We sell replacement parts for city, touring and rental bicycles. Riders often ask for a higher or lower handlebar on the same bicycle, so we need an angle-adjustable stem to join the bar to a threadless fork.

1. Volume is 50,000 a year.
2. It fits a 1 1/8 inch (28.6 mm) threadless steerer. The bicycle's own top cap preloads the headset through the stem before the stem is fixed.
3. It takes up no more than 40 mm of steerer height.
4. It holds a 31.8 mm bar within its 50 mm straight centre section. The bar must come out with grips and levers still on it.
5. At the lowest, level setting, the bar centre is 110 to 140 mm ahead of the steerer axis.
6. The rider can raise the bar centre by at least 65 mm, in steps of no more than 20 mm, and can read the setting.
7. The rider changes the setting at the roadside with one ordinary hand tool. Nothing may drop off.
8. The setting must hold under load even when the joint is greasy. No free play may be felt once it is locked.
9. It carries 1,000 N downward at the bar centre without yielding, at every setting.
10. It must pass the ISO 4210 tests. Plan for 2,600 N at the bar centre, forward and down at 45 degrees. Plan also for 100,000 cycles of 270 N up on one side and down on the other, 50 mm in from each end of a 655 mm bar.
11. Mass is at most 425 g, bolts included.
12. It lives outdoors in rain, sweat and road salt, and must still adjust after a winter.

---

**What the loads ask of a hinge**

The bar must rise 65 mm, so the arm length and the swing come first. An 89 mm arm swinging 60 degrees lifts the bar 89 × sin 60 = 77 mm. At 45 degrees it would lift only 63 mm.

A rider's 1,000 N puts 1,000 × 0.089 = 89 N m on the hinge. The 2,600 N proof load is worst with the arm raised 40 to 50 degrees, where it pulls almost square to the arm: about 230 N m. The alternating load twists the stem by 2 × 270 × 0.2775 = 150 N m each way. This twist will decide the shape of the roots.

**Where the hinge sits**

A hinge halfway along the stem would leave an arm too short for the rise. I put it 36 mm ahead of the steerer axis, which gives a reach of 36 + 89 = 125 mm. Any closer, and the room for the arm's cheeks would thin the wall round the steerer.

The steerer body carries a central tongue 17 mm wide. The arm ends in a fork with a 17.2 mm gap and two round cheeks, 36 mm across. The load therefore stays on the middle plane.

**Holding 230 N m with one bolt**

Friction alone is the simplest lock. An M6 bolt at 12.5 N m pulls about 12.5 / (0.2 × 0.006) = 10.4 kN. Two dry faces at a 15 mm radius and a friction of 0.2 then hold 2 × 10,400 × 0.2 × 0.015 = 62 N m. That is less than the rider's 89 N m, before any grease. The joint needs teeth.

Teeth cut straight between cheek and tongue would need each cheek to spring out by about 1.8 mm for release. Cheeks over 8 mm thick and about 15 mm long cannot do that. The teeth therefore go on two separate steel caps, one outside each cheek.

Each cap has 36 radial teeth of 60 degree V form, which mesh with a ring in the cheek at a mean radius of 12.1 mm. With no help from friction, the proof load pushes each cap outward at its teeth with 230 / (2 × 0.0121) × tan 30 = 5.5 kN, against 10.4 kN of bolt pull. A single cap would see 11 kN and lift.

Thirty-six teeth give 10 degree steps, the largest of which moves the bar 15.5 mm. Steps of 15 degrees would move the bar 23 mm, past the 20 mm limit, and would need teeth about 3 mm high, with more lift and more turns of the bolt. Steps of 5 degrees would leave teeth about 1 mm high, which dirt could more easily hold apart.

**Tying the caps to the tongue**

Each cap must slide along the hinge but not turn in the tongue. A parallel key needs running clearance for its whole stroke. I use six ribs with a 1:3 taper in matching flutes, so that the clearance opens as the cap lifts and nearly closes as it seats. At the proof load each of the twelve ribs carries about 230 / (12 × 0.009) = 2.1 kN.

The ribs stand 0.08 mm clear of their flutes radially, or 0.24 mm along the bolt. The bolt uses 0.1 mm of this as it draws each cheek onto the tongue. Teeth, cheeks and tongue are then clamped in one stack.

**Letting go without falling apart**

The pivot bolt screws into a sleeve nut. The nut's hexagon sits in a pocket in the far cap, so one 5 mm key works the lock. Five turns give each cap 2.5 mm of lift. The tooth crests then stand 0.7 mm clear of the cheek, 4.3 mm of each rib stays in its flute, and 7 mm of thread stays in the nut.

A spring under each cap pushes it out; without one, the teeth could stay in mesh after the bolt is slackened. Its 1.2 mm wire gives about 36 N locked and 25 N released.

The fork's root meets the tongue's heel one degree below the level setting, and its brow one degree above the top setting, so the teeth can seat at both ends. Seven ticks on the body, read against a mark on the cheek, show the angle.

**The roots that see the twist**

The sides of the tongue blend into the body with a 5 mm radius, sunk 0.5 mm into the tongue. Unsunk, that radius would foul the swinging cheeks. The tongue is 16 mm thick there and 35 mm high. Bending there under the proof load peaks at about 260 N m, or 260,000 / (16 × 35² / 6) = 80 MPa. The fork's root has 4 mm radii.

The arm's shank is a tube, 29 mm outside and 23 mm inside. At the end of the hollow, 61 mm from the bar, the proof load gives 2,600 × 61 / 1,447 = 110 MPa. A solid shank would add about 50 g and break the mass limit.

**Gripping the steerer and the bar**

The body is 35 mm high with a 28.6 mm bore, a 3 mm rear slit and two M5 pinch bolts. These clear the near lug and thread 9.5 mm into the far one. The body slides freely until they are tightened, so the top cap can preload the headset first.

A one-piece ring round the bar would mean stripping off grips and levers, so the front of the clamp is a separate faceplate. Each half stops 1.5 mm short of a half circle. The 3 mm gap left on a bar ensures that the bolts squeeze the bar and not the seam.

Four M5 bolts hold the plate, in pairs 32 mm apart along the bar. At 60 degrees, about 130 N m of the alternating moment tries to lift one side of the plate. That is 130 / 0.032 = 4.1 kN against about 10 kN from a pair.

**How the pieces are made**

The body, arm and faceplate are closed-die forgings in 6061-T6. At 50,000 a year the dies are well used, the grain follows the shape, and there are no casting pores to start fatigue cracks. Forging asks for drafted walls, round edges and machining stock on the fitting faces. Solution treatment and ageing follow forging; then come machining and black anodising.

The caps are metal injection moulded in 42CrMo4 and coated with black zinc flake. Their teeth and ribs form in one mould half, which keeps them indexed to each other. The sleeve nut is cold headed, threaded and plated, then squeezed so that its thread grips the bolt. The springs are coiled from stainless wire. The socket screws and the six spring washers under the M5 heads are bought.

**Order of assembly**

The arm slides over the tongue from the front. The far spring, far cap and sleeve nut go in from one side; the near spring, near cap and pivot bolt follow from the other. The pinch bolts and their washers come next, then the faceplate with its washers and bolts. Thirty-six teeth divide by six, so a cap fits in any of its six positions. Teeth and journals are greased; the tongue's faces and the clamp bores stay dry.

**Check against the brief**

- **Volume:** the chosen processes suit 50,000 a year.
- **Steerer and headset:** met, 28.6 mm bore, fixed after preload.
- **Steerer height:** met, 35 mm.
- **Bar:** met. The clamp is 45 mm wide at most, and the bar comes out forwards.
- **Reach:** met, 125 mm.
- **Rise, steps and reading:** met, 77 mm in steps of 15.5 mm or less, with a tick for each.
- **One tool, nothing loose:** the first is met for the height, with one 5 mm key and five turns. Nothing stops the bolt there, though, and it leaves its nut after twelve, so the second is missed. The bolt needs a stop that keeps it in its nut, and its form is to be worked out. It can go on only at the bolt's tip, once bolt and nut are joined, inside a nut 9 mm across. A rider who leans on the key with 10 N m would load it with 10 / (0.2 × 0.006) = 8.3 kN, and an M3 screw in the tip would break at about 6 kN. Turning the bar in its clamp afterwards, to level the levers, takes a 4 mm key. Will the buyer count a folding tool with both keys as one?
- **Holding when greasy:** met by calculation, because the teeth hold without friction.
- **No free play:** to be tested. The clamped cheeks hold up to an estimated 35 N m; beyond that the ribs take up a fraction of a degree. First samples must also show that the ribs never seat before the teeth.
- **1,000 N:** met by calculation. The load puts an estimated 160 MPa beside the flutes, against a yield of about 276 MPa. First tightening alone may make the outer rims of the faceplate's bolt seats yield locally. The ears must be widened there, unless the bolt pull that remains is shown to be enough.
- **Proof load:** to be tested. In proportion, the 160 MPa beside the flutes becomes 160 × 230 / 89 = 410 MPa, well past yield. I expect the flutes' lips to yield locally and bed in. How far the yielding spreads, and how much thicker the tongue must be to contain it, has to be calculated before samples are made.
- **Grip of the clamps:** not shown. ISO 4210 also twists the bar in its clamp and the stem on the steerer. Both grips must be calculated at 5 N m on the M5 bolts, then tested.
- **Fatigue:** missed, for want of margin. At 60 degrees the stress at the tongue's root is estimated to reach about the limit for anodised 6061-T6 at 100,000 cycles. An undersize steerer, the narrowest fork gap or a wider bar takes a root past it. So the tongue and the fork's root must be thickened until these cases too keep a margin, the last up to a widest bar that the instructions name. How far is to be worked out, within the 40 g left under the mass limit, and the bolt must still draw the stiffer cheeks onto the tongue. Samples must pass at both end settings before any are sold.
- **Mass:** about 385 g as drawn, to be weighed again with the thicker roots.
- **Weather:** to be tested. The finishes and grease resist corrosion, but nothing seals the hinge. If salt or grit binds the caps, seals must be added.

One hazard stays open: a single bolt holds the setting, with no second catch. It must be 3.6 turns slack before the teeth can pass each other. If it worked that loose on the road, the bar would drop and the rider could fall, so the sleeve nut has a self-locking thread. Its shank is squeezed slightly at three points, 4 mm in from the mouth, where it still grips the bolt after five turns. The squeeze is set for about 1 N m of drag, so the bolt is tightened to 12.5 + 1 = 13.5 N m to keep the 10.4 kN of pull. The grip must be tested over many changes of setting; if it fades, the joint needs a second catch before it is sold.

The model that follows has neither the thicker tongue and fork root nor the bolt's stop. Both must go in before it is released, and so must wider faceplate ears if the bolt seats prove to need them.

design.py (build123d, millimetres) builds the pieces and their assembly, and ends with product, the parts list, where each made piece names the folder of its shop programs. Its other words: bodies: what moves as one, the first standing still; joints: a tree, each at 0 in the pose drawn; after: joints that move first; holds_by: the pair that keeps a setting, or hand, or load; stops: copies that meet at the end of a range; followers: pushed along until they touch; springs: their two ends; order: each copy with the way it comes from, and how far; show: about six seconds of the product at work; stands: false if it is held, hung or bolted down; mounted: what a wall, door or bench holds; part_of: the larger machine; carries: the load of its use; yearly: how many are made in a year; spec: the ratings, loads, sizes and flows of such a product.

FILE: design.py
"""Angle-adjustable threadless bicycle stem, 125 mm, 0 to 60 degrees."""
from bisect import bisect
from functools import cache
from itertools import accumulate
from math import acos, cos, degrees, dist, pi, radians, sin, tan

from build123d import *


DRAFT = 3  # on the forged walls
SLOPE = tan(radians(DRAFT))

# Layout
PIVOT_X = 36  # steerer axis to hinge
ARM_L = 89  # hinge to bar centre
LIFT = 60  # degrees from the first setting to the last
OVER = 1  # degrees on to each stop, so that the teeth seat at both end settings
STEP = 10  # degrees a tooth and a tick

# Steerer body
STEERER_D, BORE_CHAMFER = 28.6, 0.4  # 1 1/8 inch threadless steerer
BODY_H, BODY_REAR = 35, -24.5
FLANK = [(-23, 13), (3, 19), (23, 14)]  # three points of its arc in plan
BODY_EDGE_R, BODY_CORNER_R = 3, 3.5
SLIT = 3
PINCH_X, PINCH_Z, PINCH_SEAT = -18.5, 10.5, 13
SHOULDER_R, HORN_R = 21, 3  # room for the cheeks
TONGUE_W, NOSE_R = 17, 15
TONGUE_FILLET, ROOT_SINK = 5, 0.5  # at its root, sunk into its sides so that the cheeks swing clear
BROW_Z, HEEL_Z = 6.5, -12  # where the upper and the lower stop meet the fork's root
TICK_R, INDEX_R = (22.5, 25), (15.5, 17)  # the scale on the body, and its mark on the cheek
TICK_ZERO = 180 - LIFT // 2
TICK_D, TICK_DEPTH = 1, 0.2

# Arm
SHANK_D = 29
ARM_ROWS = [  # x, half width, half height in the middle and at the corners, corner radius, lean of the sides
    (0, 19.5, 18, 18, 4.5, 8),  # head
    (4, 19.5, 18, 18, 4.5, 8),
    (11, 19, 17, 17, 6, 8),
    (17, 18, 16.5, 16.5, 10, 8),
    (21, 15.5, 15, 15, 14, 4),
    *[(x, *[SHANK_D / 2] * 4, 4) for x in (26, 35, 45, 55, 62)],  # round shank
    (66, 15, 15, 15, 14, 4),
    (69, 17.5, 16.5, 18, 9, 4),  # bar clamp
    (74, 19.5, 18, 21.5, 6, 3.5),
    (78.5, 21.5, 19.5, 25, 5, 3.5),
    (83.5, 22, 20.5, 25, 5, 3.5),
    (90, 22.5, 20.5, 25, 5, 3.5),
]
EAR_BLEND = 10  # from an ear's ridge to the floor of the valley
FORK_GAP = TONGUE_W + 0.2  # the pivot bolt draws the cheeks in onto the tongue
ROOT_X = NOSE_R + 0.3  # the fork's root
FORK_FILLET = 4  # from the root to each cheek; the nose is rounded to suit, and leads the fork on
HOLLOW_D = 23
HOLLOW_END, HOLLOW_POINT = 28, HOLLOW_D / 2 * tan(radians(20))
EAR_HOLE_L = 20  # right through the ears

# Bar clamp
BAR_D = 31.8  # oversize handlebar
SHORT = 1.5  # each seat is so much less than a half circle, so that the bolts squeeze the bar
SPLIT_X = ARM_L - SHORT
SEAM = 0.5  # with no bar in the clamp
BOLT_Y, BOLT_Z = 16, 20
SHELL_R, PLATE_W, PLATE_EDGE_R = 20.5, 43, 1.5
EAR_R, EAR_T, EAR_EDGE_R, EAR_FILLET = 5.3, 9, 1.5, 6
SEAT_D, SEAT_FILLET = 11, 1  # round each washer
WINDOW_W, WINDOW_H, WINDOW_CHAMFER = 23, 21, 2

# Bolts: ISO 4762, the clamp bolts on DIN 128 spring washers
CLAMP_THREAD, CLAMP_PITCH, CLAMP_CLEAR, SPOT_D = 5, 0.8, 5.5, 10  # tightened to 5 N m
PIVOT_THREAD, PIVOT_PITCH = 6, 1  # class 12.9, tightened to 13 to 14 N m, of which the nut's drag takes about 1
PINCH_L, PLATE_BOLT_L, PIVOT_L = 25, 22, 25
HEADS = {CLAMP_THREAD: (8.5, 4), PIVOT_THREAD: (10, 5)}  # diameter, key
WASHER_D, WASHER_BORE, WASHER_T, WASHER_SPLIT = 8.8, 5.1, 1, 0.6

# Lock caps; heights are from the stem's middle plane
CAP_D, CAP_RIM, CAP_TOP, CAP_EDGE_R = 29, 18.5, 21.5, 1
RECESS_D, RECESS_Y, COUNTERBORE_D = 30.5, 17, 12
CAP_UNDER, CAP_FLOOR, CAP_FILLET, CAP_LIFT = RECESS_Y + 0.2, 16, 0.5, 2.5
CAP_DRAFT, BOLT_HOLE, NUT_HOLE = 0.5, 6.6, 9.5
EYE_D, JOURNAL_D, JOURNAL_END, JOURNAL_EDGE_R = 22, 21.9, TONGUE_W / 2 + 0.3, 0.2  # each cheek turns on its cap

# Radial V teeth tie each cap to its cheek
TEETH, TEETH_R, TOOTH_H, TOOTH_ANGLE = 360 // STEP, 13.2, 2, 60
CREST_R, ROOT_RELIEF = 0.2, 0.3  # on the caps: no flat to rest on, and only the flanks bear

# Taper ribs key each cap to the tongue. They stop short in their flutes, so that the bolt clamps teeth, cheeks and tongue
RIBS, RIB_D, RIB_W, RIB_TAPER = 6, 5, 4.8, 1 / 3  # too steep to stick
RIB_CIRCLE = 8  # radius to the flutes' centres on the tongue's face
RIB_PLAY = 0.08  # radial, between a rib and its flute when the teeth are seated
SOCKET_D, SOCKET_FILLET, WEB, WEB_HOLE = 15, 0.5, 2.4, 9.5
PILOT_D, PILOT_END = SOCKET_D - 0.2, WEB / 2 + 0.5

# Springs and sleeve nut
POCKET_D, POCKET_Y = 12.2, 11.5  # room for a spring in each cap
SPRING_D, SPRING_WIRE, SPRING_COILS, SPRING_FREE = 11.8, 1.2, 3.5, 18.5  # 36 N locked, 25 N released
SPRING_L = POCKET_Y - WEB / 2
NUT_D, NUT_L, NUT_THREAD_L, NUT_DRILL_L = 9, 19, 14, 17  # squeezed slightly 4 mm from its mouth, to grip the bolt
NUT_AF, NUT_PLAY, NUT_HEAD_D, NUT_HEAD_H, NUT_CHAMFER = 13, 0.2, 14.6, 5, 1.1

AXIS_Z = BOLT_Z + EAR_R
BOLTS = [(y, z) for z in (BOLT_Z, -BOLT_Z) for y in (-BOLT_Y, BOLT_Y)]
DOWN = (Align.CENTER, Align.CENTER, Align.MAX)
UP = (Align.CENTER, Align.CENTER, Align.MIN)


def polar(r, angle):
    return Vector(r, 0).rotate(Axis.Z, angle)


def side_plane(side, y=0, x=0):
    """Looks outward along the hinge, on the near (-1) or the far side (1)."""
    return Plane((x, side * y, 0), x_dir=(1, 0, 0), z_dir=(0, side, 0))


def tick_line(part, x, radii, angle):
    """Centre line of a round-bottomed tick on the near side of part, radial to the hinge at x."""
    rays = [Axis(side_plane(-1, 50, x).from_local_coords(polar(r, angle)), (0, 1, 0)) for r in radii]
    hits = [min(part.find_intersection_points(ray), key=lambda hit: hit[0].Y) for ray in rays]
    return [point + normal * (TICK_D / 2 - TICK_DEPTH) for point, normal in hits]


def tick(a, b):
    with BuildPart() as groove:
        with BuildSketch():
            SlotCenterToCenter((b - a).length, TICK_D, rotation=90)
            split(bisect_by=Plane.YZ)
        revolve(axis=Axis.Y)
    return Plane((a + b) / 2, z_dir=b - a) * Rot(X=90) * groove.part


def tooth_gap():
    """One radial V between two teeth of a cheek."""
    depth = TOOTH_H + 0.1
    with BuildPart() as gap:
        with BuildSketch(Plane.XY.offset(RECESS_Y + 0.1)):
            SlotCenterPoint((EYE_D / 2, 0), (TEETH_R, 0), 2 * depth * tan(radians(TOOTH_ANGLE / 2)))
        extrude(amount=0.02 - depth, taper=TOOTH_ANGLE / 2)
    return gap.part


def tooth():
    """One radial tooth of a cap, with a round crest."""
    with BuildPart() as ridge:
        with BuildSketch(Plane.YZ.offset(TEETH_R)) as section:
            half = (CAP_UNDER - RECESS_Y + TOOTH_H) * tan(radians(TOOTH_ANGLE / 2))
            Polygon((0, RECESS_Y - TOOTH_H), (half, CAP_UNDER), (-half, CAP_UNDER), align=None)
            fillet(section.vertices().sort_by(Axis.Y)[0], CREST_R)
        extrude(amount=JOURNAL_D / 2 - 0.5 - TEETH_R)
        with BuildSketch():
            Polygon((0, 0), polar(CAP_D, -STEP / 2), polar(CAP_D, STEP / 2), align=None)
            offset(amount=-ROOT_RELIEF / 2)
        extrude(amount=CAP_TOP, mode=Mode.INTERSECT)
    return ridge.part


def rib_centre(height):
    return Vector(RIB_CIRCLE + (height - TONGUE_W / 2) * RIB_TAPER, 0, height)


def rib(end, width=RIB_D):
    """One taper rib of a cap, or its flute in the tongue."""
    run = rib_centre(JOURNAL_END) - rib_centre(end)
    with BuildPart() as wedge:
        with BuildSketch(Plane(rib_centre(end))):
            SlotCenterPoint((-RIB_D / 4, 0), (0, 0), RIB_D)
            Rectangle(2 * RIB_D, width, mode=Mode.INTERSECT)
        extrude(amount=run.length, dir=run)
    return wedge.part


def socket():
    """The fluted room for one cap in the tongue; z runs outward."""
    with BuildPart() as flute:
        add(rib(WEB / 2))
        fillet(flute.edges().group_by(Axis.Z)[0], SOCKET_FILLET)
    with BuildPart() as room:
        with Locations((0, 0, WEB / 2)):
            Cylinder(SOCKET_D / 2, TONGUE_W, align=UP)
        fillet(room.edges().sort_by(Axis.Z)[0], SOCKET_FILLET)
        with PolarLocations(0, RIBS):
            add(flute.part)
    return room.part


def nose_line(run_out=0):
    """Brow, nose and heel, about the hinge. The fork's root meets the heel at -OVER and the brow at LIFT + OVER."""
    brow, heel = (Vector(ROOT_X, z).rotate(Axis.Z, angle) for z, angle in ((BROW_Z, LIFT + OVER), (HEEL_Z, -OVER)))
    a, b = (end.normalized().rotate(Axis.Z, way * degrees(acos(NOSE_R / end.length))) * NOSE_R for end, way in ((brow, -1), (heel, 1)))
    return [Edge.make_line(brow + (brow - a).normalized() * run_out, a), Edge.make_tangent_arc(a, a - brow, b),
            Edge.make_line(b, heel + (heel - b).normalized() * run_out)]


def tongue_outline():
    top, nose = BODY_H / 2, nose_line()
    brow, back = nose[0] @ 0, -(nose[0] % 0)
    with BuildSketch() as outline:
        with BuildLine():
            add(nose)
            crown = TangentArc(brow, (brow.X - (top - brow.Y) * (1 - back.X) / back.Y, top), tangent=back)
            TangentArc((0, -top), nose[-1] @ 1, tangent=(1, 0))
            Polyline(crown @ 1, (-SHOULDER_R - 1, top), (-SHOULDER_R - 1, -top), (0, -top))
        make_face()
    return outline.sketch


def tongue():
    """About the hinge, z along it; the nose's round edges run out past the brow and the heel."""
    nose = nose_line(BODY_H * 2)
    with BuildPart() as lug:
        with BuildSketch():
            with BuildLine():
                add(nose)
                Line(nose[0] @ 0, nose[-1] @ 1)
            make_face()
        extrude(amount=TONGUE_W / 2, both=True)
        fillet(lug.edges().filter_by(GeomType.CIRCLE), FORK_FILLET)
        extrude(tongue_outline(), amount=TONGUE_W, both=True, mode=Mode.INTERSECT)
    return lug.part


def shoulder_outline():
    """What is cut from the body beside its tongue, about the hinge."""
    with BuildSketch() as horns:
        Rectangle(PIVOT_X, BODY_H, align=(Align.MAX, Align.CENTER))
        Circle(SHOULDER_R, mode=Mode.SUBTRACT)
        fillet(horns.vertices().group_by(Axis.X)[-1], HORN_R)
    with BuildSketch() as shoulder:
        Rectangle(2 * SHOULDER_R + 4, 2 * BODY_H)
        add(horns.sketch, mode=Mode.SUBTRACT)
    return shoulder.sketch


def shoulder_room():
    """The room for one cheek, with the sunk fillet at the tongue's root; z runs outward."""
    outline = shoulder_outline()
    with BuildPart() as room:
        with BuildSketch(Plane.XY.offset(TONGUE_W / 2)):
            add(outline)
            offset(amount=-TONGUE_FILLET)
        extrude(amount=BODY_H)
        with BuildSketch(Plane.XZ), Locations((-SHOULDER_R, TONGUE_W / 2 - ROOT_SINK)):
            SlotOverall(BODY_H, 2 * TONGUE_FILLET, rotation=90, align=(Align.MIN, Align.MAX))
        sweep(path=Wire(outline.edges().filter_by(GeomType.CIRCLE)))
    return room.part


@cache
def body_block():
    """The steerer clamp's outside, as forged."""
    with BuildPart() as block:
        with BuildSketch():
            with BuildLine():
                ThreePointArc(*FLANK)
                Line((BODY_REAR, 0), FLANK[0])
                Line(FLANK[-1], (FLANK[-1][0] + FLANK[-1][1] * SLOPE, 0))
                mirror(about=Plane.XZ)
            make_face()
        extrude(amount=BODY_H / 2, both=True)
        fillet(block.edges().filter_by(Axis.Z).group_by(Axis.X)[1], BODY_CORNER_R)
        fillet(block.edges().filter_by(Plane.XY).filter_by_position(Axis.X, BODY_REAR, FLANK[-1][0]), BODY_EDGE_R)
    return block.part


def scale_lines():
    return [tick_line(body_block(), PIVOT_X, TICK_R, TICK_ZERO + a) for a in range(0, LIFT + 1, STEP)]


def make_steerer_body():
    with BuildPart() as body:
        add(body_block())
        with Locations(side_plane(-1, 0, PIVOT_X)):
            add(tongue())
        with Locations(side_plane(-1, 0, PIVOT_X), side_plane(1, 0, PIVOT_X)):
            add(shoulder_room(), mode=Mode.SUBTRACT)
            Hole(WEB_HOLE / 2)
            add(socket(), mode=Mode.SUBTRACT)
        with Locations(Plane.XY.offset(BODY_H / 2), Plane.YX.offset(BODY_H / 2)):
            CounterSinkHole(STEERER_D / 2, STEERER_D / 2 + BORE_CHAMFER, counter_sink_angle=90)
        with Locations((BODY_REAR, 0)):
            Box(-2 * BODY_REAR, SLIT, BODY_H, mode=Mode.SUBTRACT)
        with Locations(side_plane(-1, PINCH_SEAT, PINCH_X)), Locations((0, PINCH_Z), (0, -PINCH_Z)):
            Cylinder(SPOT_D / 2, SPOT_D, align=UP, mode=Mode.SUBTRACT)
            Hole(CLAMP_CLEAR / 2, PINCH_SEAT)
            Hole(CLAMP_THREAD / 2)
        add([tick(*line) for line in scale_lines()], mode=Mode.SUBTRACT)
    return body.part


def arm_section(x, width, middle, top, r, lean):
    """Upper half of a section: drafted sides, round corners, and a valley between the ears."""
    inset = (top - r) * tan(radians(lean))
    y0 = width - inset - r
    fine = [(width, 0)] + [(y0 + r * cos(k * pi / 60), top - r + r * sin(k * pi / 60)) for k in range(1, 31)]
    fine += [(y0 * (1 - k / 30), middle + (top - middle) * cos(min(y0 * k / 30 / EAR_BLEND, 1) * pi / 2) ** 2) for k in range(1, 31)]
    run = [0, *accumulate(map(dist, fine, fine[1:]))]
    points = [Vector(x, width, 0)]
    for s in (run[-1] * k / 12 for k in range(1, 12)):
        i = bisect(run, s)
        a, b = Vector(x, *fine[i - 1]), Vector(x, *fine[i])
        points.append(a + (b - a) * ((s - run[i - 1]) / (run[i] - run[i - 1])))
    points += [Vector(x, 0, middle)] + [Vector(x, -p.Y, p.Z) for p in points[::-1]]
    ways = [Vector(0, -inset / top, way) * (run[-1] / 12) for way in (1, -1)]
    return Edge.make_spline(points, ways, parameters=list(range(25)), scale=False)


@cache
def arm_blank():
    """The arm's outside, as forged: round cheeks, then one loft through head, shank and bar clamp."""
    rows = ARM_ROWS
    for _ in range(2):  # round off the corners between the rows
        rows = [rows[0], *([u + (v - u) * t for u, v in zip(a, b)] for a, b in zip(rows, rows[1:]) for t in (0.25, 0.75)), rows[-1]]
    halves = [arm_section(*row) for row in rows[:1] + rows[3:-3] + rows[-1:]]
    with BuildPart() as blank:
        add(Solid.make_loft([Wire([half, half.rotate(Axis.X, 180)]) for half in halves]))
        revolve(Face(Wire([halves[0], Edge.make_line(halves[0] @ 1, halves[0] @ 0)])), -Axis.Y, 180)
    return blank.part


def index_line():
    return tick_line(arm_blank(), 0, INDEX_R, TICK_ZERO)


def cheek_recess():
    """The room in a cheek for its cap, with the ring of teeth; z runs outward."""
    with BuildPart() as recess:
        with Locations((0, 0, RECESS_Y)):
            Cylinder(RECESS_D / 2, CAP_TOP - RECESS_Y, align=UP)
        with PolarLocations(0, TEETH):
            add(tooth_gap())
    return recess.part


def fork_slot():
    with BuildPart() as slot:
        with Locations((ROOT_X, 0)):
            Box(ARM_L, FORK_GAP, ARM_L, align=(Align.MAX, Align.CENTER, Align.CENTER))
        fillet(slot.edges().filter_by(Axis.Z), FORK_FILLET)
    return slot.part


def make_arm():
    with BuildPart() as arm:
        add(arm_blank())
        split(bisect_by=Plane.YZ.offset(SPLIT_X), keep=Keep.BOTTOM)
        with Locations(side_plane(-1, 0, ARM_L)):
            Hole(BAR_D / 2)
        with Locations(Plane.YZ.offset(SPLIT_X)):
            Cylinder(HOLLOW_D / 2, SPLIT_X - HOLLOW_END, align=DOWN, mode=Mode.SUBTRACT)
            with Locations((0, 0, HOLLOW_END - SPLIT_X)):
                Cone(0, HOLLOW_D / 2, HOLLOW_POINT, align=DOWN, mode=Mode.SUBTRACT)
            with Locations(*BOLTS):
                Hole(CLAMP_THREAD / 2, EAR_HOLE_L)
        add(fork_slot(), mode=Mode.SUBTRACT)
        with Locations(side_plane(-1)):
            Hole(EYE_D / 2)
        add(tick(*index_line()), mode=Mode.SUBTRACT)
        with Locations(side_plane(-1), side_plane(1)):
            add(cheek_recess(), mode=Mode.SUBTRACT)
    return arm.part


@cache
def plate_blank():
    """The faceplate's outside, as forged; z points forward from its back face, x along the bar."""
    bar_plane = Plane.XY.offset(-SHORT)
    with BuildPart() as blank:
        with BuildSketch(bar_plane):
            Rectangle(PLATE_W, 2 * AXIS_Z)
        extrude(amount=SHELL_R + 1, taper=DRAFT)
        with Locations(bar_plane):
            Cylinder(SHELL_R, 2 * PLATE_W, rotation=(0, 90, 0), mode=Mode.INTERSECT)
        fillet(blank.edges().filter_by(GeomType.ELLIPSE), PLATE_EDGE_R)
        with BuildPart() as ears:
            with BuildSketch(bar_plane), Locations(*BOLTS):
                Circle(EAR_R)
            extrude(amount=SHORT + EAR_T + 0.5, taper=DRAFT)
            fillet(ears.edges().group_by(Axis.Z)[-1], EAR_EDGE_R)
        fillet(blank.edges(Select.NEW).filter_by_position(Axis.Z, 0.1 - SHORT, SHELL_R), EAR_FILLET)
        for z in (0, SHELL_R + 1):
            with BuildSketch(bar_plane.offset(z)):
                flare = (z - BAR_D / 2) * SLOPE
                Ellipse(WINDOW_W / 2 + flare, WINDOW_H / 2 + flare)
        loft(mode=Mode.SUBTRACT)
        chamfer(blank.edges(Select.NEW).filter_by_position(Axis.Z, EAR_T, SHELL_R), WINDOW_CHAMFER)
    return blank.part


def make_faceplate():
    with BuildPart() as plate:
        add(plate_blank())
        split(bisect_by=Plane.XY)
        with Locations((0, 0, -SHORT)):
            Cylinder(BAR_D / 2, 2 * PLATE_W, rotation=(0, 90, 0), mode=Mode.SUBTRACT)
        with BuildPart(mode=Mode.PRIVATE) as seat:
            Cylinder(SEAT_D / 2, SEAT_D, align=UP)
            fillet(seat.edges().sort_by(Axis.Z)[0], SEAT_FILLET)
        with Locations(Plane.XY.offset(EAR_T)), Locations(*BOLTS):
            add(seat.part, mode=Mode.SUBTRACT)
            Hole(CLAMP_CLEAR / 2)
    return plate.part


def cap_section(hole):
    """Half section of a cap: counterbore, hole, spring pocket, pilot, journal, flange and dome."""
    lean = tan(radians(CAP_DRAFT))
    mouth, pocket, pilot, journal, rim = (d / 2 for d in (COUNTERBORE_D, POCKET_D, PILOT_D, JOURNAL_D, CAP_D))
    with BuildSketch() as section:
        with BuildLine():
            Polyline((mouth, CAP_TOP), (mouth - lean * (CAP_TOP - CAP_FLOOR), CAP_FLOOR),
                     (hole / 2, CAP_FLOOR), (hole / 2 + lean * (CAP_FLOOR - POCKET_Y), POCKET_Y),
                     (pocket, POCKET_Y), (pocket + lean * (POCKET_Y - PILOT_END), PILOT_END),
                     (pilot - lean * (JOURNAL_END - PILOT_END), PILOT_END), (pilot, JOURNAL_END),
                     (journal - lean * (CAP_UNDER - JOURNAL_END), JOURNAL_END), (journal, CAP_UNDER), (rim, CAP_UNDER), (rim, CAP_RIM))
            TangentArc((mouth, CAP_TOP), (rim, CAP_RIM), tangent=(1, -0.1))
        make_face()
        for x, y, r in ((rim, CAP_RIM, CAP_EDGE_R), (mouth, CAP_TOP, CAP_FILLET), (mouth, CAP_FLOOR, CAP_FILLET),
                        (journal, CAP_UNDER, CAP_FILLET), (journal, JOURNAL_END, JOURNAL_EDGE_R)):
            fillet(section.vertices().sort_by_distance((x, y))[0], r)
    return section.sketch


def make_cap(hole):
    """z runs outward from the stem's middle plane."""
    with BuildPart() as cap:
        with PolarLocations(0, RIBS):
            add(Pos(X=-RIB_PLAY) * rib(PILOT_END, RIB_W))
        Hole((POCKET_D + PILOT_D) / 4)  # the ribs end inside the pilot's wall
        with BuildSketch(Plane.XZ):
            add(cap_section(hole))
        revolve(axis=Axis.Z)
        with PolarLocations(0, TEETH):
            add(tooth())
    return cap.part


def make_near_cap():
    return make_cap(BOLT_HOLE)


def make_far_cap():
    """A hexagon pocket keeps the sleeve nut from turning, so one key works the lock."""
    with BuildPart() as cap:
        add(make_cap(NUT_HOLE))
        with BuildPart(mode=Mode.SUBTRACT) as pocket:
            with BuildSketch(Plane.XY.offset(CAP_FLOOR)):
                RegularPolygon((NUT_AF + NUT_PLAY) / 2, 6, major_radius=False)
            extrude(amount=2 * NUT_HEAD_H, taper=-CAP_DRAFT)
            fillet(pocket.edges(), CAP_FILLET)
    return cap.part

def nut_section():
    """Half section of the sleeve nut as headed; its head bears on z = 0."""
    shank, head, face = NUT_D / 2, NUT_HEAD_D / 2, NUT_HEAD_D / 2 - NUT_CHAMFER
    return [(0, -NUT_L), (shank, -NUT_L), (shank, -0.2), (shank + 0.2, 0), (face, 0), (head, NUT_CHAMFER),
            (head, NUT_HEAD_H - NUT_CHAMFER), (face, NUT_HEAD_H), (0, NUT_HEAD_H)]


def make_sleeve_nut():
    with BuildPart() as nut:
        with BuildSketch(Plane.XZ):
            Polygon(*nut_section(), align=None)
        revolve(axis=Axis.Z)
        with BuildSketch():
            RegularPolygon(NUT_AF / 2, 6, major_radius=False)
        extrude(amount=NUT_L, both=True, mode=Mode.INTERSECT)
        with Locations(Plane.YX.offset(NUT_L)):
            CounterBoreHole((PIVOT_THREAD - PIVOT_PITCH) / 2, PIVOT_THREAD / 2, NUT_THREAD_L, NUT_DRILL_L)
    return nut.part


def make_release_spring():
    # A coil with closed ends, drawn as a tube of its fitted length
    with BuildPart() as spring:
        Cylinder(SPRING_D / 2, SPRING_L, align=UP)
        Hole(SPRING_D / 2 - SPRING_WIRE)
    return spring.part

def make_spring_washer():
    # Drawn pressed flat
    with BuildPart() as washer:
        Cylinder(WASHER_D / 2, WASHER_T, align=UP)
        Hole(WASHER_BORE / 2)
        Box(WASHER_SPLIT, WASHER_D, WASHER_T, align=(Align.CENTER, Align.MAX, Align.MIN), mode=Mode.SUBTRACT)
    return washer.part


def make_bolt(d, length):
    head_d, key = HEADS[d]
    with BuildPart() as screw:
        Cylinder(head_d / 2, d, align=UP)
        chamfer(screw.edges().sort_by(Axis.Z)[-1], d / 10)
        Cylinder(d / 2, length, align=DOWN)
        chamfer(screw.edges().sort_by(Axis.Z)[0], 0.6)
        with BuildSketch(Plane.XY.offset(d)):
            RegularPolygon(key / 2, 6, major_radius=False)
        extrude(amount=-0.55 * d, mode=Mode.SUBTRACT)
    return screw.part


if __name__ == "__main__":
    steerer = Pos(0, 0, AXIS_Z)
    hinge = Pos(PIVOT_X, 0, AXIS_Z)
    near, far = (hinge * side_plane(side).location for side in (-1, 1))
    plate = hinge * Plane.YZ.offset(SPLIT_X + SEAM).location
    pinch_seats = [steerer * side_plane(-1, PINCH_SEAT, PINCH_X).location * Pos(0, z) for z in (PINCH_Z, -PINCH_Z)]
    plate_seats = [plate * Pos(y, z, EAR_T) for y, z in BOLTS]
    spring, washer = make_release_spring(), make_spring_washer()
    pinch_bolt, plate_bolt = make_bolt(CLAMP_THREAD, PINCH_L), make_bolt(CLAMP_THREAD, PLATE_BOLT_L)
    assembly = Compound(children=[
        steerer * make_steerer_body(),  # Steerer body-1
        hinge * make_arm(),  # Arm-1
        plate * make_faceplate(),  # Faceplate-1
        *[side * Pos(Z=WEB / 2) * spring for side in (near, far)],  # Release spring
        near * make_near_cap(),  # Near cap-1
        far * make_far_cap(),  # Far cap-1
        far * Pos(Z=CAP_FLOOR) * make_sleeve_nut(),  # Sleeve nut-1
        near * Pos(Z=CAP_FLOOR) * make_bolt(PIVOT_THREAD, PIVOT_L),  # Pivot bolt-1
        *[seat * washer for seat in pinch_seats + plate_seats],  # Spring washer
        *[seat * Pos(Z=WASHER_T) * pinch_bolt for seat in pinch_seats],  # Pinch bolt
        *[seat * Pos(Z=WASHER_T) * plate_bolt for seat in plate_seats],  # Faceplate bolt
    ])

ALLOY = {"material": "aluminium 6061-T6", "finish": "black anodised"}
CAP_STEEL = {"material": "alloy steel 42CrMo4", "finish": "black zinc flake"}  # moulded and sintered, with teeth and ribs
HINGE = [PIVOT_X, 0, AXIS_Z]
BAR_CENTRE = [PIVOT_X + ARM_L, 0, AXIS_Z]
NEAR, FAR, FRONT = [0, -1, 0], [0, 1, 0], [1, 0, 0]
UNLOCK = 360 * 2 * CAP_LIFT / PIVOT_PITCH
RELEASED = {"unlock": UNLOCK, "float": CAP_LIFT}
PINCH_BOLTS, PINCH_WASHERS = ([f"{name}-{n}" for n in (1, 2)] for name in ("Pinch bolt", "Spring washer"))
PLATE_BOLTS, PLATE_WASHERS = [f"Faceplate bolt-{n}" for n in range(1, 5)], [f"Spring washer-{n}" for n in range(3, 7)]

product = {
    "name": "Adjustable bicycle stem",
    "yearly": 50000,
    "pieces": {
        "Steerer body": {"folder": "steerer_body", **ALLOY},
        "Arm": {"folder": "arm", **ALLOY},
        "Faceplate": {"folder": "faceplate", **ALLOY},
        "Near cap": {"folder": "near_cap", **CAP_STEEL},
        "Far cap": {"folder": "far_cap", **CAP_STEEL},
        "Sleeve nut": {"folder": "sleeve_nut", "material": "bolt steel 23MnB4", "finish": "zinc steel"},
        "Release spring": {"folder": "release_spring", "material": "stainless steel 304", "finish": "stainless steel"},
        "Pivot bolt": {"bought": f"ISO4762 M{PIVOT_THREAD}x{PIVOT_L}", "finish": "chrome"},
        "Pinch bolt": {"bought": f"ISO4762 M{CLAMP_THREAD}x{PINCH_L}", "finish": "chrome"},
        "Faceplate bolt": {"bought": f"ISO4762 M{CLAMP_THREAD}x{PLATE_BOLT_L}", "finish": "chrome"},
        "Spring washer": {"bought": "DIN 128 A5 spring washer for M5", "material": "spring steel", "finish": "chrome"},
    },
    "bodies": {
        "frame": ["Steerer body-1"],
        "arm": ["Arm-1", "Faceplate-1", *PLATE_BOLTS, *PLATE_WASHERS],
        "near cap": ["Near cap-1"],
        "far cap": ["Far cap-1"],
        "nut": ["Sleeve nut-1"],
        "bolt": ["Pivot bolt-1"],
    },
    "joints": [
        {"name": "float", "type": "slide", "on": "frame", "moves": "nut", "at": HINGE, "axis": FAR, "range": [0, 2 * CAP_LIFT], "after": {"unlock": UNLOCK}},
        # The range is the five turns that free the teeth; the bolt leaves its nut after twelve
        {"name": "unlock", "type": "screw", "on": "nut", "moves": "bolt", "at": HINGE, "axis": NEAR, "pitch": PIVOT_PITCH, "range": [0, UNLOCK]},
        {"name": "far lift", "type": "slide", "on": "frame", "moves": "far cap", "at": HINGE, "axis": FAR, "range": [0, 2 * CAP_LIFT]},
        {"name": "near lift", "type": "slide", "on": "frame", "moves": "near cap", "at": HINGE, "axis": NEAR, "range": [0, 2 * CAP_LIFT]},
        {"name": "angle", "type": "hinge", "on": "frame", "moves": "arm", "at": HINGE, "axis": NEAR, "range": [-OVER, LIFT + OVER],
         "after": RELEASED, "holds_by": ["Near cap-1", "Arm-1"]},
    ],
    "followers": [{"joint": "near lift", "between": ["Near cap-1", "Pivot bolt-1"], "toward": 1},
                  {"joint": "far lift", "between": ["Far cap-1", "Sleeve nut-1"], "toward": 1}],
    "stops": [{"joint": "angle", "at": at, "between": ["Arm-1", "Steerer body-1"]} for at in (-OVER, LIFT + OVER)],
    "springs": [{"copy": f"Release spring-{n}", "from": ["frame", [PIVOT_X, side * WEB / 2, AXIS_Z]], "to": [cap, [PIVOT_X, side * POCKET_Y, AXIS_Z]]}
                for n, side, cap in ((1, -1, "near cap"), (2, 1, "far cap"))],
    "order": [
        {"put": ["Steerer body-1"]},
        {"put": ["Arm-1"], "from": FRONT, "travel": 45},
        {"put": ["Release spring-2"], "from": FAR, "travel": 20},
        {"put": ["Far cap-1"], "from": FAR, "travel": 25},
        {"put": ["Sleeve nut-1"], "from": FAR, "travel": 35},
        {"put": ["Release spring-1"], "from": NEAR, "travel": 20},
        {"put": ["Near cap-1"], "from": NEAR, "travel": 25},
        {"put": ["Pivot bolt-1"], "from": NEAR, "travel": 40},
        {"put": PINCH_WASHERS, "from": NEAR, "travel": 15},
        {"put": PINCH_BOLTS, "from": NEAR, "travel": 35},
        {"put": ["Faceplate-1"], "from": FRONT, "travel": 60},
        {"put": PLATE_WASHERS, "from": FRONT, "travel": 70},
        {"put": PLATE_BOLTS, "from": FRONT, "travel": 95},
    ],
    "show": [
        {"move": RELEASED, "seconds": 1.2},
        {"move": {"angle": LIFT}, "seconds": 1.6},
        {"move": {"angle": 3 * STEP}, "seconds": 1},
        {"move": {"unlock": 0, "float": 0}, "seconds": 1.2},
    ],
    "carries": [{"on": ["Arm-1"], "newtons": 1000}],
    "spec": {"grams": 385, "loads": [
        {"on": "Arm-1", "newtons": 1000, "way": [0, 0, -1], "at": BAR_CENTRE},  # the rider's weight
        {"on": "Arm-1", "newtons": 2600, "way": [1, 0, -1], "at": BAR_CENTRE},  # proof load, forward and down
        {"on": "Faceplate-1", "newtons": 1840, "way": FRONT, "at": BAR_CENTRE},  # its forward part
    ]},
    "stands": False,
    "mounted": ["Steerer body-1"],  # pinched onto the bicycle's steerer
    "part_of": "bicycle",
}
